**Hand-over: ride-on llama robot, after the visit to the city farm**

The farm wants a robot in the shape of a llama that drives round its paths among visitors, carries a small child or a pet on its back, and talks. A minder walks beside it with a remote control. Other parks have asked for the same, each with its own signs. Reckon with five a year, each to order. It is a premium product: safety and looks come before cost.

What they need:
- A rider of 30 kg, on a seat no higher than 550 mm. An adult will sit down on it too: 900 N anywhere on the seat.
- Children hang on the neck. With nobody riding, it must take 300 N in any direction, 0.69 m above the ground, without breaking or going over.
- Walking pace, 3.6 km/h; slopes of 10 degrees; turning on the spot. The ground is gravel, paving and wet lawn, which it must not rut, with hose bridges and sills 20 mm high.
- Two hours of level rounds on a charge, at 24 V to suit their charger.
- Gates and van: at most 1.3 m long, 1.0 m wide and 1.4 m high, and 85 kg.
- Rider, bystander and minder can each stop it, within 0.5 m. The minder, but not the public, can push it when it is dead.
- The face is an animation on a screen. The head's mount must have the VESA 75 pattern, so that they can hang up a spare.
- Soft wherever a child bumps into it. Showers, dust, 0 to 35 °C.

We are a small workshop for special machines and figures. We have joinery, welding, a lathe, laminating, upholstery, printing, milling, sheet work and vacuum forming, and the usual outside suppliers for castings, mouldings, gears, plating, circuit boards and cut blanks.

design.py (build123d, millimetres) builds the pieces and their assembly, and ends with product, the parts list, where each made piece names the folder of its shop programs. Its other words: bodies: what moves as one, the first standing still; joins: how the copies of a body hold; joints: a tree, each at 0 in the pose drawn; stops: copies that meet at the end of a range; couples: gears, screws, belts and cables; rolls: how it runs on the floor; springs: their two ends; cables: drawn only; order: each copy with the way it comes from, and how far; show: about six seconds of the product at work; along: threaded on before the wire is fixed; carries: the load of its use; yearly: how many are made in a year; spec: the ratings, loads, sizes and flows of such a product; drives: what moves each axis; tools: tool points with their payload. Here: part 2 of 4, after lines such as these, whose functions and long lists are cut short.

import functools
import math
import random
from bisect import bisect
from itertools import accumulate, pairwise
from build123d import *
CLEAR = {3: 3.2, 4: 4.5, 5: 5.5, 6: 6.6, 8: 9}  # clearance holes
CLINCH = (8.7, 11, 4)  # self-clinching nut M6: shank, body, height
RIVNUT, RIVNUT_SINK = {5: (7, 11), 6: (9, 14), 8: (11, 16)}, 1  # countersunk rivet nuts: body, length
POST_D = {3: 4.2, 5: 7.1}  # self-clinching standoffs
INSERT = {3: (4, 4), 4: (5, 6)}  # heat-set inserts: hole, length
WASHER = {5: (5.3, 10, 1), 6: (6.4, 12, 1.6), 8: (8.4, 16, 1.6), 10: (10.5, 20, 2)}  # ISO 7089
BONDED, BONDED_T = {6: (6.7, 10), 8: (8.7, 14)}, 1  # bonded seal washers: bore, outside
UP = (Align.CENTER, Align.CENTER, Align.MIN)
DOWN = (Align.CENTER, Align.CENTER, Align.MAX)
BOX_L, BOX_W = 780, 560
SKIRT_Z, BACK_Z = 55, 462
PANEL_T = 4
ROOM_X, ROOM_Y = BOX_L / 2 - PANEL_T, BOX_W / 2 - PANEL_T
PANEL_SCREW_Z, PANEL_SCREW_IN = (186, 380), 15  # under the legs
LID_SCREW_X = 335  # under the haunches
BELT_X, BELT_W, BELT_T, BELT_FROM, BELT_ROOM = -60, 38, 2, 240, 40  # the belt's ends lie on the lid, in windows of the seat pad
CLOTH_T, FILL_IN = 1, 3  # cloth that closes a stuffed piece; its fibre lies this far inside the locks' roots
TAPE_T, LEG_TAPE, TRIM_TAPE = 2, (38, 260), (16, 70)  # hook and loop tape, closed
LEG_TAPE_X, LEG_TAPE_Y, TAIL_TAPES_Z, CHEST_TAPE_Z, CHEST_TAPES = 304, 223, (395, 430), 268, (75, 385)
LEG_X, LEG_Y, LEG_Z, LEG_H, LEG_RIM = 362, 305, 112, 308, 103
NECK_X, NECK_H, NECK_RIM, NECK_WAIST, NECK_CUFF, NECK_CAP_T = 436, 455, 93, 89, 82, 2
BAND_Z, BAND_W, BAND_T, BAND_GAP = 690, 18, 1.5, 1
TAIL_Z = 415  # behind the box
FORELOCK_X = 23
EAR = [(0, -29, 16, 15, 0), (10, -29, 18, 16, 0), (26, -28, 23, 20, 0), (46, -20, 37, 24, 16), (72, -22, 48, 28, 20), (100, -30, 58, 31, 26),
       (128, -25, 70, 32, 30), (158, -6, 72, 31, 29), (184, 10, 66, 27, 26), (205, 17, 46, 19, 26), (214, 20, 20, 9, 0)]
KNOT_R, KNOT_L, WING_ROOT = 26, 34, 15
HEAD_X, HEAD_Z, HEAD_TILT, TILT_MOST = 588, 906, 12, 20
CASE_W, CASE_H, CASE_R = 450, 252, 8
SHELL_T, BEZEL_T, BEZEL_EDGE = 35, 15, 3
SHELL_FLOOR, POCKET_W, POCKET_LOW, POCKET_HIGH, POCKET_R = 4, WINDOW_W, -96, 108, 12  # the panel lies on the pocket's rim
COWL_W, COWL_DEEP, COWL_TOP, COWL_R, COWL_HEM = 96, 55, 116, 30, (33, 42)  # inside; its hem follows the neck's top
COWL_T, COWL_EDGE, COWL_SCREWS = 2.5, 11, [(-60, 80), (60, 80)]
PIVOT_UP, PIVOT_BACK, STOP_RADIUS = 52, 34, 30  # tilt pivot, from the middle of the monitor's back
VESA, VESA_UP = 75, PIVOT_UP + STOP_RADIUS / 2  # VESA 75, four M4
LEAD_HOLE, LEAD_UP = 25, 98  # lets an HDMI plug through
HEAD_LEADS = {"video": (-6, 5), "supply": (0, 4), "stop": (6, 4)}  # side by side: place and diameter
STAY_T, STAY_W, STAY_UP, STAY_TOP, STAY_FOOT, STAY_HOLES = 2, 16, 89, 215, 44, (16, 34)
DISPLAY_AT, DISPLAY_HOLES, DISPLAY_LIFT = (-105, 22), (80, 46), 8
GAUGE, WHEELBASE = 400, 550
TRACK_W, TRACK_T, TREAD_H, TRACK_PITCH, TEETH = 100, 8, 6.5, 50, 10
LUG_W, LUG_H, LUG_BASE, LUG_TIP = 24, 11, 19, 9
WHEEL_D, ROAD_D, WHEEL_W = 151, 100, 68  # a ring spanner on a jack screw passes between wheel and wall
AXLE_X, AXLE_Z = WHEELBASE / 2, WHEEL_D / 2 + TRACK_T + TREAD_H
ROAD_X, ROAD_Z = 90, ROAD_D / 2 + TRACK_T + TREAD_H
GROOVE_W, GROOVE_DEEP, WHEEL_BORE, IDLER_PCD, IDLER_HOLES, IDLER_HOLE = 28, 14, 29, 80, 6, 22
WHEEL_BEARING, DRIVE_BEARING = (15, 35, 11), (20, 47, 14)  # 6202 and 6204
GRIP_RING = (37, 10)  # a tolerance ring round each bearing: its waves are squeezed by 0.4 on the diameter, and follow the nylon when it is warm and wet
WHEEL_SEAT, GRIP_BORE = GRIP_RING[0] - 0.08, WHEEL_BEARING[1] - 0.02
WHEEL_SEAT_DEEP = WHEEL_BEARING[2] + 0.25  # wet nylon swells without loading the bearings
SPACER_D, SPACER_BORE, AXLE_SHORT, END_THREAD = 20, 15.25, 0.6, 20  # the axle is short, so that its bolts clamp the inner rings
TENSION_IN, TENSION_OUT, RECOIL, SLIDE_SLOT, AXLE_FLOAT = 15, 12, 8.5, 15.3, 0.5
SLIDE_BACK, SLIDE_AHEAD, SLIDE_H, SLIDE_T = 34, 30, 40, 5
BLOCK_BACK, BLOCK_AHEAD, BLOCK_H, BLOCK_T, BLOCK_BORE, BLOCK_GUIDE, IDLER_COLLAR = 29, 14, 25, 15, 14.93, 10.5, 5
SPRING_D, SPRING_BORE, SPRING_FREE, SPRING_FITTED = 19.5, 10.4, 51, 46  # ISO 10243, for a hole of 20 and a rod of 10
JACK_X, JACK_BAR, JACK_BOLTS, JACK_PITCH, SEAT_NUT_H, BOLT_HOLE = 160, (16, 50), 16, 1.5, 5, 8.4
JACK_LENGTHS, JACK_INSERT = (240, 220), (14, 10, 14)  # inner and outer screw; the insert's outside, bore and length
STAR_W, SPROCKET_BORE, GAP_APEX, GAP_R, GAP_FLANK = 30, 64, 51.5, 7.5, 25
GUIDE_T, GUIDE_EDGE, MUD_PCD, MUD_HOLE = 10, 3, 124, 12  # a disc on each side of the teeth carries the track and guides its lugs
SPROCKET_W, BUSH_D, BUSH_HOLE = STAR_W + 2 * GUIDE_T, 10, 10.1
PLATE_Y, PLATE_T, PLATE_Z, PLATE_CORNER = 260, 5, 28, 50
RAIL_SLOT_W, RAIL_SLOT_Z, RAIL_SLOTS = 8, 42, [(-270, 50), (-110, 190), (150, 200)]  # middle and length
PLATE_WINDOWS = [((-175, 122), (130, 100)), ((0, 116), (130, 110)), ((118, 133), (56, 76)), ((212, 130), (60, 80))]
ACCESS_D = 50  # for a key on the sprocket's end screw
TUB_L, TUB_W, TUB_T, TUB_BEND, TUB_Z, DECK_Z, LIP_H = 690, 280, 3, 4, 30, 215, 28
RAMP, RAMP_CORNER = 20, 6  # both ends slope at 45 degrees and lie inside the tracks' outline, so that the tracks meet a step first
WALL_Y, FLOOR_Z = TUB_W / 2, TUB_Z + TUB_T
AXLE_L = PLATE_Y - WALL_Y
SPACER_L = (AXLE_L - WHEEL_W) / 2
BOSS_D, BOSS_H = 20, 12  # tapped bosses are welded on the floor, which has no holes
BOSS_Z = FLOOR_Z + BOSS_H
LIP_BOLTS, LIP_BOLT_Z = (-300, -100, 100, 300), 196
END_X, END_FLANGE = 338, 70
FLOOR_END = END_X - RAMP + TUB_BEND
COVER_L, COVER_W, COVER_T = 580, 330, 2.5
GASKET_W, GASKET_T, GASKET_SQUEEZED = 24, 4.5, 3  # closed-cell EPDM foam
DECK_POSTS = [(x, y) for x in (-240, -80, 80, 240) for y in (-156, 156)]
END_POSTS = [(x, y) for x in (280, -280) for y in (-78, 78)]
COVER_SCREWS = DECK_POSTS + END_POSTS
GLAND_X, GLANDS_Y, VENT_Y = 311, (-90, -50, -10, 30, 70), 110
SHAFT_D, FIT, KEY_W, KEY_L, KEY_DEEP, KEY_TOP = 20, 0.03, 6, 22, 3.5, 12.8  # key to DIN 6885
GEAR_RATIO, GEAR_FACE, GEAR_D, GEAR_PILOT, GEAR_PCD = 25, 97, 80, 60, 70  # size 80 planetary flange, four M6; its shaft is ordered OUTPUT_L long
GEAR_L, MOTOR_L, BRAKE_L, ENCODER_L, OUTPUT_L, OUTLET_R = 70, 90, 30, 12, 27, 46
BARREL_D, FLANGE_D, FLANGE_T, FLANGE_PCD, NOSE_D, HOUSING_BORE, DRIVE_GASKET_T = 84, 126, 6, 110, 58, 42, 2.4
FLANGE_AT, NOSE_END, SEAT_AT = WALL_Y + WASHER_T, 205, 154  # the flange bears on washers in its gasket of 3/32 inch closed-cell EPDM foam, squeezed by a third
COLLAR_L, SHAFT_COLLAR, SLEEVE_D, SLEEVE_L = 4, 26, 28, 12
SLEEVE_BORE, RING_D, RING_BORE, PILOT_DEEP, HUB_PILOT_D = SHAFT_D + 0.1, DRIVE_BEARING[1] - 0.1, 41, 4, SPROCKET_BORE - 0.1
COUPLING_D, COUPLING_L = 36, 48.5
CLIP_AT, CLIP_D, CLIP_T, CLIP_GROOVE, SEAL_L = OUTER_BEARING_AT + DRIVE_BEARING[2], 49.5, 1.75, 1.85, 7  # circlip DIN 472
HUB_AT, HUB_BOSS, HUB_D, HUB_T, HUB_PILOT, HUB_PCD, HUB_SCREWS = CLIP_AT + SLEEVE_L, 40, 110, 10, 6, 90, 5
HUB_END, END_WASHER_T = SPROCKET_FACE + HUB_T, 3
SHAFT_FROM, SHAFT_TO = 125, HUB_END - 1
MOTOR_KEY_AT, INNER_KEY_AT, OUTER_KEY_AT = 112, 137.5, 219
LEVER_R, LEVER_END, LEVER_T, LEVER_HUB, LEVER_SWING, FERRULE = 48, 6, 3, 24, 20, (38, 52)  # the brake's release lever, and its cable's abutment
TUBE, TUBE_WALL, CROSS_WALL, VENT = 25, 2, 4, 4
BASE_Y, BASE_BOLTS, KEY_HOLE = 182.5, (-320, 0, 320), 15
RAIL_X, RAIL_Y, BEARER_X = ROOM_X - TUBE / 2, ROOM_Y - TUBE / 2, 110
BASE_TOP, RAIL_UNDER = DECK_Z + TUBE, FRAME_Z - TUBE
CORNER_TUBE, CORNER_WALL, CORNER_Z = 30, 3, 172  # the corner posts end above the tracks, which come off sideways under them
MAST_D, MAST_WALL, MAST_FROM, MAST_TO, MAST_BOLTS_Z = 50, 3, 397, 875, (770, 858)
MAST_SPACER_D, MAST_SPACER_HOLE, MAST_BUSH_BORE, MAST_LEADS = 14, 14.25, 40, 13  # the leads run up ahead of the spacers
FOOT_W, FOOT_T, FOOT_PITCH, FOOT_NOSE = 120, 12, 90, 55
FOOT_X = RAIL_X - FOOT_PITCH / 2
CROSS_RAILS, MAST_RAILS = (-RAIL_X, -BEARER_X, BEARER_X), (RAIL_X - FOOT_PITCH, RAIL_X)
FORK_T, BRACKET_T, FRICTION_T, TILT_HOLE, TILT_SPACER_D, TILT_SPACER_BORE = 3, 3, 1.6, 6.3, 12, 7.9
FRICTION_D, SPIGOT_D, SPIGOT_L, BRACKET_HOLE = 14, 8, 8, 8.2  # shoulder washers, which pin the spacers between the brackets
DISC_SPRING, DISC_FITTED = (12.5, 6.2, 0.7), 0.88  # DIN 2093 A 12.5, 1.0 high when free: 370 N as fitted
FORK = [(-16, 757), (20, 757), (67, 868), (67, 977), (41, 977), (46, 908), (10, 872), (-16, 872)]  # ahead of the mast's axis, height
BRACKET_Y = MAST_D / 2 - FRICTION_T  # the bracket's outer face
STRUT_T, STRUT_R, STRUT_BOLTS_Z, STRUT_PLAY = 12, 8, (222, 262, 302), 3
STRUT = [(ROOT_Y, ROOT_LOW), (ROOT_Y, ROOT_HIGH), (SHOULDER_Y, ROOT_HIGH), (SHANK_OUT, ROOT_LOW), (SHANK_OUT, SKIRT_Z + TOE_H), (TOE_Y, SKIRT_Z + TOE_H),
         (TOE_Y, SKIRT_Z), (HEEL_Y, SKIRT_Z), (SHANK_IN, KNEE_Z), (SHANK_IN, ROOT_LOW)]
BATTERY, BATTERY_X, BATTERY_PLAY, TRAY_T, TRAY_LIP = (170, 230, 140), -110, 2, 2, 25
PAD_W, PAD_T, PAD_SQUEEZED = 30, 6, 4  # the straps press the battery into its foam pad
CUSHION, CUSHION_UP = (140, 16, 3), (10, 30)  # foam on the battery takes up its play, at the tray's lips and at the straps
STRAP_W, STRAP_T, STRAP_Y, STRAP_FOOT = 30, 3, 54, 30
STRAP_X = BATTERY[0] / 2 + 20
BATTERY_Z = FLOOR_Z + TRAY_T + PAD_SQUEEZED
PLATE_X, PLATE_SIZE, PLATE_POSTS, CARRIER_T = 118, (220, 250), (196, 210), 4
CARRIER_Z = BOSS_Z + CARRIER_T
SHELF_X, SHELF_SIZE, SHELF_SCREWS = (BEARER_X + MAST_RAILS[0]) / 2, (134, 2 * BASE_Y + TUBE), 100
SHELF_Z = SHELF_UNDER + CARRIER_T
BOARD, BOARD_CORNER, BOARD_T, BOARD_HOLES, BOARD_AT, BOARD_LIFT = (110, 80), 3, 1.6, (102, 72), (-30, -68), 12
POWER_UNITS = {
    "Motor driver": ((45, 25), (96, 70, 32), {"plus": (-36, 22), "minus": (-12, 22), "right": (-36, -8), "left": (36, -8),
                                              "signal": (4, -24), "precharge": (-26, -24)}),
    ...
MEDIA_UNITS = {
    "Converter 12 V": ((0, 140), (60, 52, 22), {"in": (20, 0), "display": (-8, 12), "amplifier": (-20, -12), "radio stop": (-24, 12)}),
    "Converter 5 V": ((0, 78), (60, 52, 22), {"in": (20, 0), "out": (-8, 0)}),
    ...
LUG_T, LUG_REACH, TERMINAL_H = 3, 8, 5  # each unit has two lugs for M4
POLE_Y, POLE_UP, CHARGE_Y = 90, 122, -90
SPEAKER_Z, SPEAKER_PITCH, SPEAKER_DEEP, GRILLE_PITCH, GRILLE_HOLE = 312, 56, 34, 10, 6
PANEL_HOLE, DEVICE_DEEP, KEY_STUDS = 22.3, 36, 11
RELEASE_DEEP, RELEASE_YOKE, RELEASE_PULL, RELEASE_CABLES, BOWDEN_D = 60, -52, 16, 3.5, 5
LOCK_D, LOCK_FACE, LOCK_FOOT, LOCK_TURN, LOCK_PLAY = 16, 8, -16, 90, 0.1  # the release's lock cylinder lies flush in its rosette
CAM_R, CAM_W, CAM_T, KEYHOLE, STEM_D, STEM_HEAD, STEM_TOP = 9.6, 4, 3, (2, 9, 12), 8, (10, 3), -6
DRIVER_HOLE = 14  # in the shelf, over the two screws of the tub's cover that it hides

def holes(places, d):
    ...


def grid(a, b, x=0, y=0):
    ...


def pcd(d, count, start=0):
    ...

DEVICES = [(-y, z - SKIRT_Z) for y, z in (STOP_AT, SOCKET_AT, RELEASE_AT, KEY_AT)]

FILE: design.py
def make_grommet():  # slit, so that it closes on each lead once the plugs are through, and grips and seals it
    grip = SHELL_FLOOR + CARRIER_T
    with BuildPart() as grommet:
        Cylinder(LEAD_HOLE / 2, grip, align=UP)
        with Locations((0, 0, -1.5), (0, 0, grip)):
            Cylinder(LEAD_HOLE / 2 + 1.2, 1.5, align=UP)
        for place, d in HEAD_LEADS.values():
            with Locations((place, 0)):
                Hole(d / 2)
    return grommet.part


def make_cowl():  # covers the tilt fork, its bolts and the leads
    with BuildPart() as cowl:
        for wall, mode in ((COWL_T, Mode.ADD), (0, Mode.SUBTRACT)):
            with BuildPart(mode=mode) as hood:
                Box(COWL_W + 2 * wall, COWL_TOP + wall, COWL_DEEP + wall, align=(Align.CENTER, Align.MIN, Align.MAX))
                fillet(hood.edges().filter_by(Axis.X).group_by(Axis.Z)[0].sort_by(Axis.Y)[-1], COWL_R + wall)
                fillet(hood.edges().filter_by(GeomType.CIRCLE), COWL_EDGE - COWL_T + wall)
        split(bisect_by=Plane((0, COWL_HEM[0], 0), z_dir=(0, COWL_DEEP + COWL_T, COWL_HEM[1] - COWL_HEM[0])))
        with BuildSketch():
            with Locations((0, COWL_SCREWS[0][1])):
                SlotCenterToCenter(2 * COWL_SCREWS[1][0], 18)
                Rectangle(COWL_W, 20, mode=Mode.SUBTRACT)
            holes(COWL_SCREWS, CLEAR[4])
        extrude(amount=-COWL_T)
    return cowl.part


def folded(points, t, radius=None):
    """The section of a bent sheet, from the corners of its middle line."""
    with BuildSketch() as section:
        with BuildLine():
            FilletPolyline(*points, radius=(radius or t) + t / 2)
        trace(line_width=t)
    return section.sketch


def make_tilt_bracket():
    web, half = BRACKET_Y - BRACKET_T / 2, BRACKET_T / 2
    with BuildPart() as bracket:
        extrude(Plane.XZ * folded([(VESA / 2, -half), (web, -half), (web, -PIVOT_BACK - 12)], BRACKET_T), STOP_RADIUS - 1, both=True)
        fillet(bracket.edges().filter_by(Axis.X).group_by(Axis.Z)[0], 8)
        with BuildSketch():
            with Locations((VESA / 2, 0)):
                RectangleRounded(18, VESA + 19, 4)
            holes([(VESA / 2, way * VESA / 2) for way in (-1, 1)], CLEAR[4])
        extrude(amount=-BRACKET_T)
        with Locations(*[Location((BRACKET_Y, way * STOP_RADIUS / 2, -PIVOT_BACK), (0, 90, 0)) for way in (-1, 1)]):
            Hole(BRACKET_HOLE / 2, BRACKET_T)
    return bracket.part


def make_tilt_spacer():
    with BuildPart() as spacer:
        Cylinder(TILT_SPACER_D / 2, 2 * (BRACKET_Y - BRACKET_T), align=UP)
        Hole(TILT_SPACER_BORE / 2)
        chamfer(spacer.edges().filter_by(GeomType.CIRCLE).group_by(SortBy.RADIUS)[-1], 0.3)
    return spacer.part


def make_friction_washer():
    with BuildPart() as bush:
        Cylinder(SPIGOT_D / 2, SPIGOT_L, align=DOWN)
        chamfer(bush.edges().sort_by(Axis.Z)[0], 0.3)
        Cylinder(FRICTION_D / 2, FRICTION_T, align=UP)
        Hole(TILT_HOLE / 2)
    return bush.part


def make_disc_spring():
    outside, bore, t = DISC_SPRING
    with BuildPart() as disc:
        with BuildSketch(Plane.XZ):
            Polygon((bore / 2, 0), (bore / 2 + 0.5, 0), (outside / 2, DISC_FITTED - t), (outside / 2, DISC_FITTED),
                    (outside / 2 - 0.5, DISC_FITTED), (bore / 2, t), align=None)
        revolve()
    return disc.part


def make_left_stay():  # holds the ear up from inside, and springs aside when a child pulls it
    half, back = STAY_T / 2, EAR[0][1]
    with BuildPart() as stay:
        extrude(Plane.XZ * folded([(-STAY_FOOT, -half), (-half, -half), (-half, back - STAY_W / 2)], STAY_T), STAY_W / 2, both=True)
        with BuildSketch(Plane.YZ):
            with Locations((0, back)):
                Rectangle(STAY_TOP - STAY_UP, STAY_W, align=(Align.MIN, Align.CENTER))
            with Locations((STAY_TOP - STAY_UP, back)):
                Circle(STAY_W / 2)
        extrude(amount=-STAY_T)
        with Locations(*[(-along, 0) for along in STAY_HOLES]):
            Hole(CLEAR[4] / 2, STAY_T)
    return stay.part


def make_right_stay():
    return mirror(make_left_stay(), Plane.YZ)


# ---------------------------------------------------------------- Chassis
# The two sides are alike, turned half a turn about z: the right track is driven from the rear, the left from the front.

SIDES = [Location(), Rot(0, 0, 180)]


def across(x, z, station=0):
    """A place on the right side, with its z pointing outward."""
    return Location((x, -station, z), (90, 0, 0))


ROAD_AXLES = [(-ROAD_X, ROAD_Z), (ROAD_X, ROAD_Z)]
JACK_HOLES = [(JACK_X, AXLE_Z + way * JACK_BOLTS) for way in (-1, 1)]
JACK_STATIONS = (SPACER_L - IDLER_COLLAR - BLOCK_T / 2, AXLE_L - SPACER_L + IDLER_COLLAR + BLOCK_T / 2)
LIP_HOLES = [(x, LIP_BOLT_Z) for x in LIP_BOLTS]
FLANGE_HOLES, GEAR_HOLES, HUB_HOLES = pcd(FLANGE_PCD, 4, 45), pcd(GEAR_PCD, 4), pcd(HUB_PCD, HUB_SCREWS)
MUD_HOLES = pcd(MUD_PCD, TEETH, 90)
FRAME_NUTS = [(x, y) for x in BASE_BOLTS for y in (-BASE_Y, BASE_Y)]
STRAP_POSTS, POWER_POSTS = grid(2 * STRAP_X, 2 * STRAP_Y, BATTERY_X), grid(*PLATE_POSTS, PLATE_X)


def axle_holes():
    """The holes that the tub's wall and the side plate share."""
    with BuildSketch() as pattern:
        with Locations(*ROAD_AXLES, *JACK_HOLES):
            Circle(BOLT_HOLE / 2)
    return pattern.sketch


def rivnut_seat(d, wall):
    """A hole with a countersink for a rivet nut, through one wall."""
    with BuildPart() as seat:
        Cylinder(RIVNUT[d][0] / 2, wall, align=DOWN)
        Cone(RIVNUT[d][0] / 2, RIVNUT[d][0] / 2 + RIVNUT_SINK, RIVNUT_SINK, align=DOWN)
    return seat.part


def make_tub():
    half = TUB_T / 2
    side = [(WALL_Y - half, TUB_Z + half), (WALL_Y - half, DECK_Z - half), (PLATE_Y - half, DECK_Z - half), (PLATE_Y - half, DECK_Z - LIP_H)]
    with BuildSketch() as drive:
        with Locations((-AXLE_X, AXLE_Z)):
            Circle(BARREL_D / 2 + 0.5)
            with Locations(*FLANGE_HOLES):
                Circle(CLINCH[0] / 2)
    with BuildSketch() as lip:
        with Locations(*LIP_HOLES):
            Circle(CLINCH[0] / 2)
    end, bend_top = TUB_L / 2, FLOOR_Z + TUB_BEND
    with BuildSketch(Plane.XZ) as nose:
        Polygon((FLOOR_END, 0), (end, 0), (end, bend_top + end - FLOOR_END), (FLOOR_END, bend_top), align=None)
    with BuildPart() as tub:
        extrude(Plane.YZ * folded([(-y, z) for y, z in reversed(side)] + side, TUB_T, TUB_BEND), TUB_L / 2, both=True)
        for turn in SIDES:
            extrude(turn * nose.sketch, PLATE_Y, both=True, mode=Mode.SUBTRACT)
            for pattern, station in ((drive.sketch, WALL_Y), (axle_holes(), WALL_Y), (lip.sketch, PLATE_Y)):
                extrude(turn * across(0, 0, station) * pattern, -TUB_T, mode=Mode.SUBTRACT)
        with Locations(*DECK_POSTS):
            Hole(POST_D[5] / 2)
        seat = rivnut_seat(8, TUB_T)
        with Locations(*[(x, y, DECK_Z) for x, y in FRAME_NUTS]):
            add(seat, mode=Mode.SUBTRACT)
    return tub.part


def make_end_wall():
    half, height = TUB_T / 2, DECK_Z - FLOOR_Z
    foot, knee = (-RAMP - half / math.sqrt(2), half / math.sqrt(2)), (-half, RAMP + half * math.tan(math.pi / 8))
    with BuildPart() as wall:
        extrude(Plane.XZ * folded([foot, knee, (-half, height - half), (-END_FLANGE, height - half)], TUB_T, TUB_BEND), WALL_Y - TUB_T, both=True)
        fillet(wall.edges().filter_by(Axis((0, 0, 0), (-1, 0, 1))).group_by(Axis.Z)[0], RAMP_CORNER)
        with Locations(*[(GLAND_X - END_X, y, height) for y in GLANDS_Y]):
            Hole(16.2 / 2, TUB_T)  # for M16 cable glands
        with Locations((GLAND_X - END_X, VENT_Y, height)):
            Hole(12.2 / 2, TUB_T)  # for an M12 vent plug
        with Locations(*[(x - END_X, y, height) for x, y in END_POSTS if x > 0]):
            Hole(POST_D[5] / 2, TUB_T)
    return wall.part


def make_floor_boss():
    return ring(BOSS_D, 5, BOSS_H, 0)  # M5


def make_cover_gasket():
    with BuildPart() as gasket:
        with BuildSketch():
            RectangleRounded(COVER_L, COVER_W, 10)
            RectangleRounded(COVER_L - 2 * GASKET_W, COVER_W - 2 * GASKET_W, 4, mode=Mode.SUBTRACT)
            holes(COVER_SCREWS, POST_D[5] + 0.4)
        extrude(amount=GASKET_T)
    return gasket.part


def make_tub_cover():
    with BuildPart() as lid:
        with BuildSketch():
            RectangleRounded(COVER_L, COVER_W, 10)
            holes(COVER_SCREWS, CLEAR[5])
        extrude(amount=COVER_T)
    return lid.part


def make_side_plate():
    top, end = DECK_Z - TUB_T - TUB_BEND, TUB_L / 2
    with BuildPart() as plate:
        with BuildSketch() as shape:
            half = [(end - PLATE_CORNER, PLATE_Z), (end, PLATE_Z + PLATE_CORNER), (end, top)]
            Polygon(*half, *[(-x, z) for x, z in reversed(half)], align=None)
            fillet(shape.vertices(), 8)
            add(axle_holes(), mode=Mode.SUBTRACT)
            with Locations((AXLE_X + (TENSION_OUT - TENSION_IN) / 2, AXLE_Z)):
                SlotCenterToCenter(TENSION_IN + TENSION_OUT, SLIDE_SLOT, mode=Mode.SUBTRACT)
            for middle, length in RAIL_SLOTS:
                with Locations((middle, RAIL_SLOT_Z)):
                    SlotOverall(length, RAIL_SLOT_W, mode=Mode.SUBTRACT)
            holes(LIP_HOLES, CLEAR[6])
            holes([(-AXLE_X, AXLE_Z)], ACCESS_D)  # reaches the sprocket's end screw
            for middle, size in PLATE_WINDOWS:
                with Locations(middle):
                    RectangleRounded(*size, 8, mode=Mode.SUBTRACT)
        extrude(amount=PLATE_T)
    return plate.part


def track_places():
    """Each pitch of the track, on its inner face, with y pointing away from the wheels."""
    straight = [Pos(AXLE_X - k * TRACK_PITCH, WHEEL_D / 2) for k in range(WHEELBASE // TRACK_PITCH)]
    curved = [Pos(-AXLE_X, 0) * Rot(0, 0, k * 360 / TEETH) * Pos(0, WHEEL_D / 2) for k in range(TEETH // 2)]
    return [turn * place for turn in SIDES for place in straight + curved]


def make_track():
    edge = TRACK_W / 2
    with BuildPart() as pitch:
        with BuildSketch():
            Polygon((-LUG_TIP / 2, -LUG_H), (LUG_TIP / 2, -LUG_H), (LUG_BASE / 2, 0), (LUG_BASE / 2, 2), (-LUG_BASE / 2, 2), (-LUG_BASE / 2, 0), align=None)
        extrude(amount=LUG_W / 2, both=True)
        with BuildSketch(Plane.XZ.offset(2 - TRACK_T)):
            Polygon((-15, -edge), (1, -edge), (15, 0), (1, edge), (-15, edge), (-1, 0), align=None)
        extrude(amount=-TREAD_H - 2)
    with BuildPart() as track:
        with BuildSketch():
            SlotCenterToCenter(WHEELBASE, WHEEL_D + 2 * TRACK_T)
            SlotCenterToCenter(WHEELBASE, WHEEL_D, mode=Mode.SUBTRACT)
        extrude(amount=edge, both=True)
        with Locations(*track_places()):
            add(pitch.part)
    return track.part


def rims(part, *radii):
    """The round edges of these radii."""
    return part.edges().filter_by(GeomType.CIRCLE).filter_by(lambda edge: any(abs(edge.radius - r) < 0.001 for r in radii))


def mouths(part):
    """The round edges of the two end faces."""
    levels = part.edges().filter_by(GeomType.CIRCLE).group_by(Axis.Z)
    return levels[0] + levels[-1]


def wheel(d):
    with BuildPart() as body:
        Cylinder(d / 2, WHEEL_W, align=UP)
        with BuildSketch(Plane.XZ):
            with Locations((d / 2, WHEEL_W / 2)):
                Rectangle(2 * GROOVE_DEEP, GROOVE_W)
        revolve(mode=Mode.SUBTRACT)
        Hole(WHEEL_BORE / 2)
        with Locations((0, 0, 0), (0, 0, WHEEL_W - WHEEL_SEAT_DEEP)):
            Cylinder(WHEEL_SEAT / 2, WHEEL_SEAT_DEEP, align=UP, mode=Mode.SUBTRACT)
        chamfer(mouths(body), 1)
    return body.part


def make_road_wheel():
    return wheel(ROAD_D)


def make_idler():
    with BuildPart() as idler:
        add(wheel(WHEEL_D))
        with PolarLocations(IDLER_PCD / 2, IDLER_HOLES):
            Hole(IDLER_HOLE / 2)
    return idler.part


def tapped_end(d, depth):
    """A blind tapped hole going down from z = 0; it is drilled on for the tap's lead."""
    core = {6: 5, 8: 6.8}[d] / 2
    with BuildPart() as hole:
        with BuildSketch(Plane.XZ):
            Polygon((0, 0), (0, -depth - 4 - 0.6 * core), (core, -depth - 4), (core, -depth), (d / 2, -depth), (d / 2, 0), align=None)
        revolve()
    return hole.part


def make_axle():
    length, thread = AXLE_L - AXLE_SHORT, tapped_end(8, END_THREAD)
    with BuildPart() as axle:
        Cylinder(SPACER_D / 2, SPACER_L, align=UP)
        Cylinder(WHEEL_BEARING[0] / 2, length, align=UP)
        chamfer(mouths(axle), 0.5)
        with Locations(Rot(180, 0, 0), Pos(0, 0, length)):
            add(thread, mode=Mode.SUBTRACT)
    return axle.part


def ring(outside, bore, length, edge=0.3):
    with BuildPart() as tube:
        Cylinder(outside / 2, length, align=UP)
        Hole(bore / 2)
        if edge:
            chamfer(mouths(tube), edge)
    return tube.part


def make_axle_spacer():
    return ring(SPACER_D, SPACER_BORE, SPACER_L)


def make_wheel_spacer():
    return ring(SPACER_D, SPACER_BORE, WHEEL_W - 2 * WHEEL_BEARING[2])


def make_idler_axle():
    with BuildPart() as axle:
        Cylinder(WHEEL_BEARING[0] / 2, AXLE_L + PLATE_T, align=UP)
        chamfer(mouths(axle), 0.5)
    return axle.part


def make_idler_collar():
    return ring(SPACER_D, SPACER_BORE, IDLER_COLLAR)


def make_slide_guide():  # welded on the outside of the tub, so that its wall needs no slot; origin on the idler's axis
    with BuildPart() as guide:
        with BuildSketch():
            with Locations(((SLIDE_AHEAD - SLIDE_BACK) / 2, 0)):
                RectangleRounded(SLIDE_BACK + SLIDE_AHEAD, SLIDE_H, 4)
            SlotCenterPoint((-SLIDE_BACK, 0), (TENSION_OUT, 0), SLIDE_SLOT, mode=Mode.SUBTRACT)
        extrude(amount=SLIDE_T)
    return guide.part


def make_slide_block():  # pressed on the idler's axle; it seats a spring, and slides on the jack screw's end
    with BuildPart() as block:
        with Locations((-BLOCK_BACK, 0)):
            Box(BLOCK_BACK + BLOCK_AHEAD, BLOCK_H, BLOCK_T, align=(Align.MIN, Align.CENTER, Align.MIN))
        Hole(BLOCK_BORE / 2)
        with Locations(Location((0, 0, BLOCK_T / 2), (0, -90, 0))):
            Cylinder(BLOCK_GUIDE / 2, BLOCK_BACK, align=UP, mode=Mode.SUBTRACT)
    return block.part


def make_recoil_spring():
    return ring(SPRING_D, SPRING_BORE, SPRING_FITTED, 0)


def make_jack_bar():
    thread = tapped_end(8, END_THREAD)
    with BuildPart() as bar:
        Box(*JACK_BAR, AXLE_L, align=UP)
        with Locations(*[Location((0, 0, z), (0, 90, 0)) for z in JACK_STATIONS]):
            Hole(JACK_INSERT[0] / 2)  # M14 x 1.5, for the jack screws' inserts
        with Locations(*[Pos(0, way * JACK_BOLTS) * end for way in (-1, 1) for end in (Rot(180, 0, 0), Pos(0, 0, AXLE_L))]):
            add(thread, mode=Mode.SUBTRACT)
    return bar.part


def make_drive_housing():
    flange, length, clip = FLANGE_AT - GEAR_FACE, NOSE_END - GEAR_FACE, CLIP_AT - GEAR_FACE
    with BuildPart() as housing:
        Cylinder(BARREL_D / 2, flange, align=UP)
        Cylinder(NOSE_D / 2, length, align=UP)
        with Locations((0, 0, flange)):
            Cylinder(FLANGE_D / 2, FLANGE_T, align=UP)
        Hole(HOUSING_BORE / 2)
        Cylinder(GEAR_PILOT / 2, PILOT_DEEP, align=UP, mode=Mode.SUBTRACT)
        with Locations((0, 0, SEAT_AT - GEAR_FACE)):
            Cylinder(DRIVE_BEARING[1] / 2, length, align=UP, mode=Mode.SUBTRACT)
        chamfer(mouths(housing) + rims(housing, FLANGE_D / 2), 0.5)
        with Locations((0, 0, clip)):
            Cylinder(CLIP_D / 2, CLIP_GROOVE, align=UP, mode=Mode.SUBTRACT)
        with Locations(*FLANGE_HOLES, *GEAR_HOLES):
            Hole(CLEAR[6] / 2)
    return housing.part


def make_drive_gasket():
    with BuildPart() as gasket:
        with BuildSketch():
            Circle(FLANGE_D / 2)
            holes([(0, 0)], BARREL_D + 1)
            holes(FLANGE_HOLES, WASHER[6][1])
        extrude(amount=DRIVE_GASKET_T)
    return gasket.part


def key_place(z):
    """The floor of a keyway in a shaft along z."""
    return Location(Plane((SHAFT_D / 2 - KEY_DEEP, 0, z), x_dir=(0, 0, 1), z_dir=(1, 0, 0)))


def make_key():
    with BuildPart() as key:
        with BuildSketch():
            SlotOverall(KEY_L, KEY_W)
        extrude(amount=KEY_W)
    return key.part


def make_drive_shaft():
    length, seat, key, thread = SHAFT_TO - SHAFT_FROM, SEAT_AT - SHAFT_FROM, make_key(), tapped_end(8, END_THREAD)
    with BuildPart() as shaft:
        Cylinder((SHAFT_D - FIT) / 2, length, align=UP)
        with Locations((0, 0, seat)):
            Cylinder(SHAFT_COLLAR / 2, COLLAR_L, align=DOWN)
            Cylinder(SHAFT_D / 2, CLIP_AT - SEAT_AT, align=UP)
        chamfer(mouths(shaft), 0.5)
        with Locations(*[key_place(at - SHAFT_FROM) for at in (INNER_KEY_AT, OUTER_KEY_AT)]):
            add(key, mode=Mode.SUBTRACT)
        with Locations((0, 0, length)):
            add(thread, mode=Mode.SUBTRACT)
    return shaft.part


def keyway(length):
    return Solid.make_box(KEY_TOP, KEY_W, length, Plane((0, -KEY_W / 2, 0)))


def make_coupling():
    with BuildPart() as coupling:
        add(ring(COUPLING_D, SHAFT_D, COUPLING_L, 0.5))
        add(keyway(COUPLING_L), mode=Mode.SUBTRACT)
    return coupling.part


def make_shaft_sleeve():  # one between the bearings, one under the lip seal
    return ring(SLEEVE_D, SLEEVE_BORE, SLEEVE_L, 0.5)


def make_bearing_spacer():
    return ring(RING_D, RING_BORE, SLEEVE_L)


def make_circlip():
    with BuildPart() as clip:
        with BuildSketch():
            Circle(CLIP_D / 2)
            with Locations((0, 1)):
                Circle(CLIP_D / 2 - 3.4, mode=Mode.SUBTRACT)
            with Locations((-7.5, 20.5), (7.5, 20.5)):
                Circle(3)
                Circle(1.25, mode=Mode.SUBTRACT)
            with Locations((0, CLIP_D / 2)):
                Rectangle(9.4, 16, mode=Mode.SUBTRACT)
        extrude(amount=CLIP_T)
    return clip.part


def make_lip_seal():
    rim, lip = DRIVE_BEARING[1] / 2, SLEEVE_D / 2 - 0.1
    with BuildPart() as seal:
        with BuildSketch(Plane.XZ):
            Polygon((rim, 0), (rim, SEAL_L), (lip + 1.5, SEAL_L), (lip, 2), (lip + 1, 1), (lip + 2.5, 1),
                    (lip + 3, SEAL_L - 2), (rim - 2, SEAL_L - 2), (rim - 2, 0), align=None)
        revolve()
    return seal.part


def make_hub():
    length = HUB_END - HUB_AT
    with BuildPart() as hub:
        with Locations((0, 0, length)):
            Cylinder(HUB_BOSS / 2, length, align=DOWN)
            Cylinder(HUB_PILOT_D / 2, HUB_T + HUB_PILOT, align=DOWN)
            Cylinder(HUB_D / 2, HUB_T, align=DOWN)
        Hole(SHAFT_D / 2)
        chamfer(mouths(hub) + rims(hub, HUB_PILOT_D / 2).sort_by(Axis.Z)[:1], 0.5)
        add(keyway(length), mode=Mode.SUBTRACT)
        with Locations(*HUB_HOLES):
            Hole(3)  # M6
    return hub.part


def make_sprocket():
    reach = WHEEL_D / 2 + 5 - GAP_APEX
    spread = reach * math.tan(math.radians(GAP_FLANK))
    with BuildSketch() as gap:
        Polygon((0, 0), (reach, -spread), (reach, spread), align=None)
        fillet(gap.vertices().sort_by(Axis.X)[0], GAP_R)
    with BuildPart() as sprocket:
        with BuildSketch() as star:
            Circle(WHEEL_D / 2)
            with PolarLocations(GAP_APEX, TEETH, 90):
                add(gap.sketch, mode=Mode.SUBTRACT)
            fillet(star.vertices().group_by(lambda corner: math.hypot(corner.X, corner.Y), tol_digits=2)[-1].filter_by(lambda corner: abs(corner.Y) > 0.1), 3)
            holes([(0, 0)], SPROCKET_BORE)
            holes(HUB_HOLES, BUSH_HOLE)
        extrude(amount=STAR_W)
    return sprocket.part


def make_guide_disc():
    with BuildPart() as disc:
        with BuildSketch():
            Circle(WHEEL_D / 2)
            holes([(0, 0)], SPROCKET_BORE)
            holes(HUB_HOLES, BUSH_HOLE)
            holes(MUD_HOLES, MUD_HOLE)  # let grit out of the tooth gaps
        extrude(amount=GUIDE_T)
        fillet(rims(disc, WHEEL_D / 2).sort_by(Axis.Z)[-1], GUIDE_EDGE)
    return disc.part


def make_sprocket_bush():  # takes the screw's clamp off the nylon, and drives it
    return ring(BUSH_D, CLEAR[6], SPROCKET_W, 0)


# The bought gearmotor. All its parts have their origin on the gearbox's mounting face
MOTOR_OUTLET, BRAKE_OUTLET, ENCODER_OUTLET = -GEAR_L - MOTOR_L + 20, -GEAR_L - MOTOR_L - BRAKE_L / 2, -GEAR_L - MOTOR_L - BRAKE_L - ENCODER_L / 2
LEVER_AT = -GEAR_L - MOTOR_L - BRAKE_L + LEVER_T / 2


def outlet(z, d):
    """The socket that a lead plugs into, on top of the motor."""
    return Solid.make_cylinder(d / 2, OUTLET_R - 20, Plane((0, 20, z), z_dir=(0, 1, 0)))


def make_gearbox():
    with BuildPart() as case:
        Cylinder(GEAR_D / 2, GEAR_L, align=DOWN)
        Cylinder((GEAR_PILOT - FIT) / 2, 3, align=UP)
        chamfer(mouths(case), 0.5)
        with Locations((0, 0, -20)):
            Cylinder(30, GEAR_L - 26, align=DOWN, mode=Mode.SUBTRACT)
        Hole(SHAFT_COLLAR / 2 + 0.03)
        with Locations(*GEAR_HOLES):
            Hole(3, 14)  # M6
    return case.part


def make_gearbox_output():  # planet carrier and output shaft
    key = make_key()
    with BuildPart() as output:
        Cylinder((SHAFT_D - FIT) / 2, OUTPUT_L, align=UP)
        chamfer(output.edges().sort_by(Axis.Z)[-1], 0.5)
        with Locations((0, 0, 4)):
            Cylinder(SHAFT_COLLAR / 2, 25, align=DOWN)
        with Locations((0, 0, -20.1)):
            Cylinder(29, GEAR_L - 26.2, align=DOWN)
        with Locations((0, 0, -36)):
            Cylinder(6.5, GEAR_L, align=DOWN, mode=Mode.SUBTRACT)
        with Locations(key_place(MOTOR_KEY_AT - GEAR_FACE)):
            add(key, mode=Mode.SUBTRACT)
    return output.part


def make_motor_stator():
    with BuildPart() as stator:
        with Locations((0, 0, -GEAR_L)):
            Cylinder(GEAR_D / 2 - 2, MOTOR_L, align=DOWN)
        chamfer(mouths(stator), 2)
        add(outlet(MOTOR_OUTLET, 16))
        with Locations((0, 0, -GEAR_L - 10)):
            Cylinder(25.5, MOTOR_L - 20, align=DOWN, mode=Mode.SUBTRACT)
        Hole(6.03)
    return stator.part


def make_motor_rotor():  # its shaft runs from the sun gear through the brake into the encoder
    with BuildPart() as rotor:
        with Locations((0, 0, -37)):
            Cylinder(6, -37 - ENCODER_OUTLET, align=DOWN)
        with Locations((0, 0, -GEAR_L - 10.1)):
            Cylinder(25, MOTOR_L - 20.2, align=DOWN)
    return rotor.part


def make_motor_brake():  # with the arm on which the release cable's sheath bears
    low, high = FERRULE
    with BuildPart() as brake:
        with Locations((0, 0, -GEAR_L - MOTOR_L)):
            Cylinder(35, BRAKE_L - LEVER_T, align=DOWN)
        chamfer(mouths(brake), 1)
        with Locations((0, 0, LEVER_AT)):
            Cylinder(LEVER_HUB / 2, LEVER_T)
        add(outlet(BRAKE_OUTLET, 10))
        Hole(6.5)
        with BuildSketch(Plane.XY.offset(LEVER_AT + LEVER_T)):
            Polygon((-30, 10), (-10, 30), (LEVER_END - LEVER_R, high), (-LEVER_END - LEVER_R, high), (-LEVER_END - LEVER_R, low), align=None)
        extrude(amount=LEVER_T)
        with BuildSketch(Plane.XZ.offset(-high)):
            with Locations((-LEVER_R, LEVER_AT)):
                Circle(BOWDEN_D)
                Circle(BOWDEN_D / 2 + 0.1, mode=Mode.SUBTRACT)
        extrude(amount=high - low)
    return brake.part


def make_brake_lever():  # turns the ball ramps that lift the brake's armature
    with BuildPart() as lever:
        with BuildSketch(Plane.XY.offset(LEVER_AT)):
            Circle(LEVER_HUB - 2)
            SlotCenterPoint((-LEVER_R / 2, 0), (-LEVER_R - 1, 0), 2 * LEVER_END)
            Circle(LEVER_HUB / 2 + 0.05, mode=Mode.SUBTRACT)
        extrude(amount=LEVER_T / 2 - 0.1, both=True)
    return lever.part


def make_motor_encoder():
    with BuildPart() as encoder:
        with Locations((0, 0, ENCODER_OUTLET)):
            Cylinder(26, ENCODER_L)
        chamfer(mouths(encoder), 1)
        add(outlet(ENCODER_OUTLET, 9))
        with Locations((0, 0, ENCODER_OUTLET - 1)):
            Cylinder(6.5, ENCODER_L, align=UP, mode=Mode.SUBTRACT)
    return encoder.part


# ---------------------------------------------------------------- Frame and mast

SHELF_NUTS = grid(SHELF_SCREWS, 2 * BASE_Y, SHELF_X)
FOOT_BOLTS = grid(FOOT_PITCH, FOOT_PITCH, FOOT_X)
CROSS_L, SHELF_RAIL_L, OUTRIGGER_L = 2 * RAIL_Y - TUBE, MAST_RAILS[0] - BEARER_X - TUBE, ROOM_Y - CORNER_TUBE - BASE_Y - TUBE / 2
CORNER_X, CORNER_Y = ROOM_X - CORNER_TUBE / 2, ROOM_Y - CORNER_TUBE / 2
STRUT_HOLES = [(CORNER_Y, z) for z in STRUT_BOLTS_Z]
TILT = math.radians(HEAD_TILT)
PIVOT_AHEAD = -SHELL_T - BEZEL_T - PIVOT_BACK
PIVOT_X = HEAD_X + PIVOT_AHEAD * math.cos(TILT) - PIVOT_UP * math.sin(TILT)
PIVOT_Z = HEAD_Z + PIVOT_AHEAD * math.sin(TILT) + PIVOT_UP * math.cos(TILT)


def rail(length, nuts=(), size=None, vent=False, wall=TUBE_WALL):
    """Square tube along x, centred, with seats for rivet nuts in its top wall."""
    seat = rivnut_seat(size, wall) if nuts else None
    with BuildPart() as tube:
        with BuildSketch(Plane.YZ):
            Rectangle(TUBE, TUBE)
            Rectangle(TUBE - 2 * wall, TUBE - 2 * wall, mode=Mode.SUBTRACT)
        extrude(amount=length / 2, both=True)
        for x in nuts:
            with Locations((x, 0, TUBE / 2)):
                add(seat, mode=Mode.SUBTRACT)
        if vent:  # both ends are welded shut
            with Locations((0, 0, TUBE / 2)):
                Hole(VENT / 2, wall)
    return tube.part


def make_base_rail():
    with BuildPart() as base:
        add(rail(2 * ROOM_X))
        with Locations(*[(x, 0, TUBE / 2) for x in BASE_BOLTS]):
            CounterBoreHole(CLEAR[8] / 2, KEY_HOLE / 2, TUBE_WALL)
    return base.part


def make_side_rail():
    return rail(2 * ROOM_X, (-LID_SCREW_X, BELT_X, LID_SCREW_X), 6)


def make_cross_rail():
    return rail(CROSS_L, vent=True, wall=CROSS_WALL)

def make_mast_rail():
    return rail(CROSS_L, (-FOOT_PITCH / 2, FOOT_PITCH / 2), 8)


def make_post():
    return rail(RAIL_UNDER - BASE_TOP, vent=True)


def make_shelf_rail():
    return rail(SHELF_RAIL_L, (-SHELF_SCREWS / 2, SHELF_SCREWS / 2), 5)


def make_outrigger():  # braces a corner post against the base rail
    return rail(OUTRIGGER_L, vent=True)


def make_corner_post():  # tapped for an end wall on its +x side, which also takes the leg strut, and for a side wall on either other side
    half, seat = CORNER_TUBE / 2, rivnut_seat(8, CORNER_WALL)
    with BuildPart() as post:
        with BuildSketch():
            Rectangle(CORNER_TUBE, CORNER_TUBE)
            Rectangle(CORNER_TUBE - 2 * CORNER_WALL, CORNER_TUBE - 2 * CORNER_WALL, mode=Mode.SUBTRACT)
        extrude(amount=RAIL_UNDER - CORNER_Z)
        with Locations(*[Rot(0, 0, turn) * Location((half, 0, z - CORNER_Z), (0, 90, 0)) for turn in (-90, 0, 90) for z in PANEL_SCREW_Z]):
            Hole(2, CORNER_WALL)  # M4
        with Locations(*[Location((half, 0, z - CORNER_Z), (0, 90, 0)) for z in STRUT_BOLTS_Z]):
            add(seat, mode=Mode.SUBTRACT)
    return post.part


def make_leg_strut():  # drawn in the robot's y and z
    with BuildPart() as strut:
        with BuildSketch() as shape:
            Polygon(*reversed(STRUT), align=None)
            fillet(shape.vertices(), STRUT_R)
            holes(STRUT_HOLES, CLEAR[8])
        extrude(amount=STRUT_T)
    return strut.part


def make_mast():
    with BuildPart() as mast:
        add(ring(MAST_D, MAST_D - 2 * MAST_WALL, MAST_TO - MAST_FROM, 0))
        with Locations(*[Location((0, 0, z - MAST_FROM), (90, 0, 0)) for z in MAST_BOLTS_Z]):
            Hole(MAST_SPACER_HOLE / 2)
    return mast.part


def make_mast_spacer():  # welded through the mast, so that the fork's bolts don't crush it
    return ring(MAST_SPACER_D, CLEAR[6], MAST_D, 0)


def make_mast_bush():  # keeps the leads off the tube's edge; the ribs that hold it are not drawn
    with BuildPart() as bush:
        Cylinder(MAST_D / 2 - MAST_WALL, 8, align=DOWN)
        Cylinder(MAST_D / 2 - 0.5, 2, align=UP)
        Hole(MAST_BUSH_BORE / 2)
        fillet(rims(bush, MAST_BUSH_BORE / 2).sort_by(Axis.Z)[-1], 1.5)
    return bush.part


def make_mast_foot():
    back = FOOT_X - NECK_X - FOOT_W / 2
    with BuildPart() as foot:
        with BuildSketch() as shape:
            Polygon((back, -FOOT_W / 2), (FOOT_NOSE, -FOOT_W / 2), (FOOT_NOSE, FOOT_W / 2), (back, FOOT_W / 2), align=None)
            fillet(shape.vertices().group_by(Axis.X)[-1], FOOT_NOSE)
            fillet(shape.vertices().group_by(Axis.X)[0], 10)
            holes([(0, 0)], MAST_D + 0.4)
            holes([(x - NECK_X, y) for x, y in FOOT_BOLTS], CLEAR[8])
        extrude(amount=FOOT_T)
    return foot.part


def make_fork_cheek():  # origin on the tilt pivot
    with BuildPart() as cheek:
        with BuildSketch() as shape:
            Polygon(*[(NECK_X + ahead - PIVOT_X, z - PIVOT_Z) for ahead, z in FORK], align=None)
            fillet(shape.vertices(), 8)
            holes([(NECK_X - PIVOT_X, z - PIVOT_Z) for z in MAST_BOLTS_Z], CLEAR[6])
            holes([(0, 0)], TILT_HOLE)
            SlotArc(Edge.make_circle(STOP_RADIUS, start_angle=90, end_angle=90 + TILT_MOST), TILT_HOLE, mode=Mode.SUBTRACT)
        extrude(amount=FORK_T)
    return cheek.part


# ---------------------------------------------------------------- Electrics


def lug_holes(units):
    return [(x + way * (size[0] / 2 + LUG_REACH), y) for (x, y), size, _ in units.values() for way in (-1, 1)]


BOARD_POSTS = grid(*BOARD_HOLES, *BOARD_AT)


def make_battery():
    length, width, height = BATTERY
    with BuildPart() as pack:
        Box(length, width, height, align=UP)
        fillet(pack.edges().filter_by(Axis.Z) + pack.edges().group_by(Axis.Z)[-1], 5)
        with Locations(*[Location((x, y, POLE_UP), (0, 90, 0)) for x, y in ((length / 2, POLE_Y), (length / 2, -POLE_Y), (-length / 2, CHARGE_Y))]):
            Cylinder(6.5, 2 * TERMINAL_H)
    return pack.part


def make_battery_tray():
    lip, half = BATTERY[1] / 2 + BATTERY_PLAY + TRAY_T / 2, TRAY_T / 2
    with BuildPart() as tray:
        extrude(Plane.YZ * folded([(-lip, TRAY_LIP), (-lip, half), (lip, half), (lip, TRAY_LIP)], TRAY_T), BATTERY[0] / 2, both=True)
    return tray.part


def make_battery_pad():
    with BuildPart() as pad:
        with BuildSketch():
            RectangleRounded(BATTERY[0] - 10, BATTERY[1] - 10, 5)
            RectangleRounded(BATTERY[0] - 10 - 2 * PAD_W, BATTERY[1] - 10 - 2 * PAD_W, 5, mode=Mode.SUBTRACT)
        extrude(amount=PAD_T)
    return pad.part


def make_battery_cushion():
    with BuildPart() as cushion:
        Box(*CUSHION, align=UP)
    return cushion.part


def make_battery_strap():
    half = STRAP_T / 2
    leg, top = BATTERY[0] / 2 + BATTERY_PLAY + half, BATTERY_Z + BATTERY[2] - BOSS_Z + half
    side = [(leg, top), (leg, half), (BATTERY[0] / 2 + STRAP_FOOT, half)]
    with BuildPart() as strap:
        extrude(Plane.XZ * folded([(-x, z) for x, z in reversed(side)] + side, STRAP_T, TUB_BEND), STRAP_W / 2, both=True)
        with Locations((-STRAP_X, 0), (STRAP_X, 0)):
            Hole(CLEAR[6] / 2)
    return strap.part


def make_power_plate():
    with BuildPart() as plate:
        with BuildSketch():
            RectangleRounded(*PLATE_SIZE, 8)
            holes(grid(*PLATE_POSTS), CLEAR[5])
            holes(BOARD_POSTS, POST_D[3])
            holes(lug_holes(POWER_UNITS), 4)  # M4
        extrude(amount=CARRIER_T)
    return plate.part


def make_media_shelf():
    with BuildPart() as shelf:
        with BuildSketch():
            RectangleRounded(*SHELF_SIZE, 8)
            holes(grid(SHELF_SCREWS, 2 * BASE_Y), CLEAR[5])
            holes(lug_holes(MEDIA_UNITS), 4)  # M4
            holes([(x - SHELF_X, y) for x, y in DECK_POSTS[-2:]], DRIVER_HOLE)
        extrude(amount=CARRIER_T)
    return shelf.part


def make_control_board():
    with BuildPart() as board:
        with BuildSketch():
            RectangleRounded(*BOARD, BOARD_CORNER)
            holes(grid(*BOARD_HOLES), CLEAR[3])
        extrude(amount=BOARD_T)
    return board.part


def unit(name, fins=0):
    """A bought unit: its case with two lugs, its terminals, and cooling fins if it has any."""
    _, (length, width, height), terminals = (POWER_UNITS | MEDIA_UNITS)[name]
    with BuildPart() as case:
        with BuildSketch():
            SlotCenterToCenter(length + 2 * LUG_REACH, 12)
            holes([(way * (length / 2 + LUG_REACH), 0) for way in (-1, 1)], CLEAR[4])
        extrude(amount=LUG_T)
        with BuildSketch():
            RectangleRounded(length, width, 3)
        extrude(amount=height)
        chamfer(case.edges().group_by(Axis.Z)[-1], 1)
        if fins:
            with Locations((0, -width / 2, LUG_T), (0, width / 2, LUG_T)):
                with GridLocations((length - 12) / fins, 0, fins, 1):
                    Box(3, 12, height, align=UP, mode=Mode.SUBTRACT)
        with Locations(*[(x, y, height) for x, y in terminals.values()]):
            Cylinder(4.5, TERMINAL_H, align=UP)
    return case.part


def make_speaker():
    with BuildPart() as speaker:
        with BuildSketch():
            RectangleRounded(SPEAKER_PITCH + 12, SPEAKER_PITCH + 12, 6)
            holes(grid(SPEAKER_PITCH, SPEAKER_PITCH), 4)  # M4
        extrude(amount=-5)
        with BuildSketch(Plane.XZ):
            Polygon((0, -5), (0, -SPEAKER_DEEP), (22, -SPEAKER_DEEP), (22, -20), (18, -20), (31, -5), align=None)
        revolve()
        Cone(8, 29, 12, align=DOWN, mode=Mode.SUBTRACT)
    return speaker.part


def panel_device(head, deep=DEVICE_DEEP):
    """A 22 mm panel device from the (radius, height) outline of its head; z = 0 is the panel's outside."""
    with BuildPart() as device:
        with BuildSketch(Plane.XZ):
            Polygon((0, -deep), (10, -deep), (10, -16), (11, -16), (11, 0), *head, (0, head[-1][1]), align=None)
        revolve()
    return device.part


def make_stop_button(deep=DEVICE_DEEP):
    return panel_device([(15, 0), (15, 8), (11, 10), (11, 18), (20, 18), (20, 25), (17, 29), (10, 31)], deep)


def make_release_body():  # a groove holds the lock's cam; a quarter turn brings the cam into the slot along which it is pulled out
    side = CAM_W / 2 + LOCK_PLAY
    with BuildPart() as body:
        add(panel_device([(15, 0), (15, 6), (12, LOCK_FACE)], RELEASE_DEEP))
        with Locations((0, 0, RELEASE_YOKE)):
            Cylinder(LOCK_D / 2, 2 * RELEASE_PULL, align=UP, mode=Mode.SUBTRACT)
            Cylinder((STEM_D + LOCK_PLAY) / 2, 2 * RELEASE_DEEP, align=UP, mode=Mode.SUBTRACT)
            with Locations((-RELEASE_CABLES, 0), (RELEASE_CABLES, 0)):
                Cylinder(BOWDEN_D / 2 + 0.1, RELEASE_DEEP, align=DOWN, mode=Mode.SUBTRACT)
        with Locations((0, 0, LOCK_FOOT)):
            Cylinder(LOCK_D / 2, RELEASE_DEEP, align=UP, mode=Mode.SUBTRACT)
        for width, travel in ((LOCK_D, 0), (2 * side, RELEASE_PULL)):
            with BuildSketch(Plane.XY.offset(LOCK_FOOT)):
                Circle(CAM_R + LOCK_PLAY)
                with Locations((-side, -side)):
                    Rectangle(width, LOCK_D, align=Align.MIN, mode=Mode.INTERSECT)
            extrude(amount=CAM_T + LOCK_PLAY + travel, mode=Mode.SUBTRACT)
    return body.part


def make_release_yoke():  # pulls both cables; the lock turns on the head of its stem
    with BuildPart() as yoke:
        with Locations((0, 0, RELEASE_YOKE)):
            Cylinder((LOCK_D - LOCK_PLAY) / 2, RELEASE_PULL, align=UP)
            Cylinder(STEM_D / 2, STEM_TOP - RELEASE_YOKE, align=UP)
        with Locations((0, 0, STEM_TOP)):
            Cylinder(STEM_HEAD[0] / 2, STEM_HEAD[1], align=DOWN)
    return yoke.part


def make_release_lock():  # its key is its only handle, and stays with the minder; key and tumblers are not drawn
    with BuildPart() as lock:
        with BuildSketch(Plane.XY.offset(LOCK_FOOT)):
            Circle(CAM_R)
            Rectangle(LOCK_D, CAM_W, align=(Align.MIN, Align.CENTER), mode=Mode.INTERSECT)
        extrude(amount=CAM_T)
        with Locations((0, 0, LOCK_FACE)):
            Cylinder((LOCK_D - LOCK_PLAY) / 2, LOCK_FACE - LOCK_FOOT, align=DOWN)
            Box(*KEYHOLE, align=DOWN, mode=Mode.SUBTRACT)
        with Locations((0, 0, STEM_TOP + LOCK_PLAY / 2)):
            Cylinder((STEM_HEAD[0] + LOCK_PLAY) / 2, STEM_HEAD[1] + LOCK_PLAY, align=DOWN, mode=Mode.SUBTRACT)
            Cylinder((STEM_D + LOCK_PLAY) / 2, RELEASE_DEEP, align=DOWN, mode=Mode.SUBTRACT)
    return lock.part


def make_key_switch():  # goes in from behind the panel, with its nut outside
    with BuildPart() as switch:
        with BuildSketch(Plane.XZ):
            Polygon((0, 6 - DEVICE_DEEP), (22, 6 - DEVICE_DEEP), (22, -PANEL_T), (11, -PANEL_T), (11, 8), (9, 10), (0, 10), align=None)
        revolve()
        with Locations((-KEY_STUDS, 0, -DEVICE_DEEP), (KEY_STUDS, 0, -DEVICE_DEEP)):
            Cylinder(4, 6, align=UP)
        with BuildSketch(Plane.XZ):
            with Locations((0, 18)):
                RectangleRounded(20, 22, 5)
        extrude(amount=2, both=True)
    return switch.part


def make_charge_socket():  # with its cap on
    return panel_device([(15, 0), (15, 3), (13, 3), (13, 12), (11, 14)])


# ---------------------------------------------------------------- Standard parts


def hexagon(flats):
    return RegularPolygon(flats / 2, 6, major_radius=False)


def screw(d, length, head, key):
    """A screw from the (radius, z) outline of its head, with a hexagon socket."""
    top = head[-1][1]
    with BuildPart() as part:
        with BuildSketch(Plane.XZ):
            Polygon((0, -length), (0.4 * d, -length), (d / 2, 0.1 * d - length), *head, (0, top), align=None)
        revolve()
        with BuildSketch(Plane.XY.offset(top)):
            hexagon(key)
        extrude(amount=-0.4 * d, mode=Mode.SUBTRACT)
    return part.part


@functools.cache
def cap_screw(d, length):  # ISO 4762
    head, key = {3: (5.5, 2.5), 4: (7, 3), 5: (8.5, 4), 6: (10, 5), 8: (13, 6)}[d]
    return screw(d, length, [(d / 2, 0), (head / 2, 0), (head / 2, 0.9 * d), (0.45 * head, d)], key)


@functools.cache
def button_screw(d, length):  # ISO 7380
    r, h = 0.95 * d, 0.55 * d
    return screw(d, length, [(d / 2, 0), (r, 0), (r, 0.15 * h), (0.9 * r, 0.4 * h), (0.42 * r, h)], 0.6 * d)


@functools.cache
def sunk_screw(d, length):  # ISO 10642
    return screw(d, length, [(d / 2, -0.62 * d), (1.12 * d, 0)], {4: 2.5, 6: 4}[d])


@functools.cache
def hex_bolt(d, length):  # ISO 4017
    flats, height = {6: (10, 4), 8: (13, 5.3), 10: (16, 6.4)}[d]
    with BuildPart() as bolt:
        Cylinder(d / 2, length, align=DOWN)
        chamfer(bolt.edges().sort_by(Axis.Z)[0], 0.6)
        with BuildSketch():
            hexagon(flats)
        extrude(amount=height)
    return bolt.part


@functools.cache
def nut(d, flats, height, collar=0):
    with BuildPart() as part:
        with BuildSketch():
            hexagon(flats)
        extrude(amount=height)
        if collar:
            Cylinder(0.45 * flats, height + collar, align=UP)
        Hole(d / 2)
    return part.part


@functools.cache
def washer(d):
    bore, outside, thickness = WASHER[d]
    return ring(outside, bore, thickness, 0)


@functools.cache
def bonded_seal(d):  # closes a bolt's hole in the tub; its rubber lip is not drawn
    bore, outside = BONDED[d]
    return ring(outside, bore, BONDED_T, 0)


@functools.cache
def make_clinch_nut():
    shank, body, height = CLINCH
    with BuildPart() as part:
        Cylinder(body / 2, height, align=UP)
        Cylinder(shank / 2, 0.9, align=DOWN)
        Hole(3)  # M6
    return part.part


@functools.cache
def rivet_nut(d):
    with BuildPart() as part:
        add(rivnut_seat(d, RIVNUT[d][1]))
        Hole(d / 2)
    return part.part


def standoff(d, length):
    return ring(POST_D[d], d, length, 0)


def make_gland():
    with BuildPart() as gland:
        with BuildSketch(Plane.XZ):
            Polygon((0, -8), (8, -8), (8, 0), (7.6, 0), (7.6, 5.5), (10.6, 5.5), (10.6, 19), (7.6, 25), (0, 25), align=None)
        revolve()
        with BuildSketch():
            hexagon(19)
        extrude(amount=3.5)
        Hole(5)
    return gland.part


def make_vent_plug():  # its membrane lets the tub breathe
    with BuildPart() as plug:
        with BuildSketch():
            hexagon(17)
        extrude(amount=3)
        Cylinder(8, 6, align=UP)
        Cylinder(6, 10, align=DOWN)
        with Locations((0, 0, 3)):
            Cylinder(3, 13, align=DOWN, mode=Mode.SUBTRACT)
    return plug.part


def make_insert(d):
    with BuildPart() as insert:
        Cylinder(INSERT[d][0] / 2, INSERT[d][1], align=DOWN)
        Hole(d / 2)
    return insert.part


def make_tolerance_ring():  # drawn as fitted, without its waves and its gap
    with BuildPart() as strip:
        Cylinder(GRIP_RING[0] / 2, GRIP_RING[1])
        Hole(GRIP_BORE / 2)
    return strip.part


def inner_ring(size):
    bore, outside, width = size
    return ring(bore + 0.32 * (outside - bore), bore, width, 0)


def outer_ring(size):
    bore, outside, width = size
    return ring(outside, bore + 0.32 * (outside - bore) + 0.5, width, 0)


# ---------------------------------------------------------------- Places

FLIP = Rot(180, 0, 0)
HEAD = Location((HEAD_X, 0, HEAD_Z), (0, -HEAD_TILT, 0)) * Pos(-SHELL_T - BEZEL_T, 0, 0)
FACE = HEAD * Location(Plane((0, 0, 0), x_dir=(0, 1, 0), z_dir=(1, 0, 0)))
RIGHT_WALL = Location(Plane((0, -ROOM_Y, SKIRT_Z), x_dir=(1, 0, 0), z_dir=(0, -1, 0)))
FRONT_WALL = Location(Plane((ROOM_X, 0, SKIRT_Z), x_dir=(0, 1, 0), z_dir=(1, 0, 0)))
REAR_WALL = SIDES[1] * FRONT_WALL
BOW = Pos(NECK_X + NECK_WAIST + BAND_T + KNOT_R, 0, BAND_Z)
POWER, MEDIA = Pos(PLATE_X, 0, CARRIER_Z), Pos(SHELF_X, 0, SHELF_Z)
CONTROL = POWER * Pos(*BOARD_AT, BOARD_LIFT - CARRIER_T)
DISPLAY = FACE * Pos(*DISPLAY_AT, SHELL_FLOOR + DISPLAY_LIFT)
UNIT_AT = {name: plate * Pos(*at) for plate, units in ((POWER, POWER_UNITS), (MEDIA, MEDIA_UNITS)) for name, (at, _, _) in units.items()}
AXLES = [(AXLE_X, AXLE_Z), *ROAD_AXLES]
WHEEL_AT, INNER_WALL, PLATE_FACE = WALL_Y + SPACER_L, WALL_Y - TUB_T, PLATE_Y + PLATE_T
WHEEL_BEARINGS_AT = (WHEEL_AT, WHEEL_AT + WHEEL_W - WHEEL_BEARING[2])
JACKS = [Location((0, -WALL_Y - station, AXLE_Z), (0, -90, 0)) for station in JACK_STATIONS]
FORK_BOLTS = [(NECK_X, z) for z in MAST_BOLTS_Z]
TILT_BOLTS = [(PIVOT_X - up * math.sin(TILT), PIVOT_Z + up * math.cos(TILT)) for up in (0, STOP_RADIUS)]
FORK_FACE = MAST_D / 2 + FORK_T
STRUTS = [FRONT_WALL * Pos(0, -SKIRT_Z), FRONT_WALL * Pos(0, -SKIRT_Z, STRUT_T) * Rot(0, 180, 0)]
STRUT_SEATS = [side * FRONT_WALL * Pos(way * y, z - SKIRT_Z) for side in SIDES for way in (1, -1) for y, z in STRUT_HOLES]
LEG_TAPES = [Location(plane) for j in (1, -1) for plane in (Plane((LEG_TAPE_X, j * BOX_W / 2, LEG_Z + LEG_H / 2), (1, 0, 0), (0, j, 0)),
                                                            Plane((BOX_L / 2, j * LEG_TAPE_Y, LEG_Z + LEG_H / 2), (0, 1, 0), (1, 0, 0)))]
FRONT_SKIN, REAR_SKIN = (wall * Pos(0, -SKIRT_Z, PANEL_T) for wall in (FRONT_WALL, REAR_WALL))
TRIM_TAPES = [*[FRONT_SKIN * Pos(way * CHEST_TAPES[0], CHEST_TAPES[1]) for way in (-1, 1)], FRONT_SKIN * Pos(0, CHEST_TAPE_Z) * Rot(0, 0, 90),
              *[REAR_SKIN * Pos(0, z) * Rot(0, 0, 90) for z in TAIL_TAPES_Z]]
RUMP = Location((-BOX_L / 2 - TAPE_T - CLOTH_T, 0, TAIL_Z), (0, -90, 0))
BROW = HEAD * Pos(FORELOCK_X, 0, CASE_H / 2 + CLOTH_T)
BOW_KNOT, BOW_WINGS = BOW * Rot(90, 0, 0) * Pos(0, 0, -KNOT_L / 2), [BOW * Rot(turn, 0, 0) * Pos(0, 0, KNOT_L / 2) for turn in (90, -90)]
RELEASE = REAR_WALL * Pos(*DEVICES[2], PANEL_T)
BLOCKS_AT = [WALL_Y + station - BLOCK_T / 2 for station in JACK_STATIONS]
COLLARS_AT = (WHEEL_AT - IDLER_COLLAR, WHEEL_AT + WHEEL_W, BLOCKS_AT[1] + BLOCK_T)


def both(*places):
    """These places on the right side, then the same on the left."""
    return [side * place for side in SIDES for place in places]


def at_corners(x, y, z, thickness):
    """Places for a flat piece at all four legs; it lies turned over at every second one."""
    return both(Pos(x, y, z), Pos(x, -y, z + thickness) * FLIP)
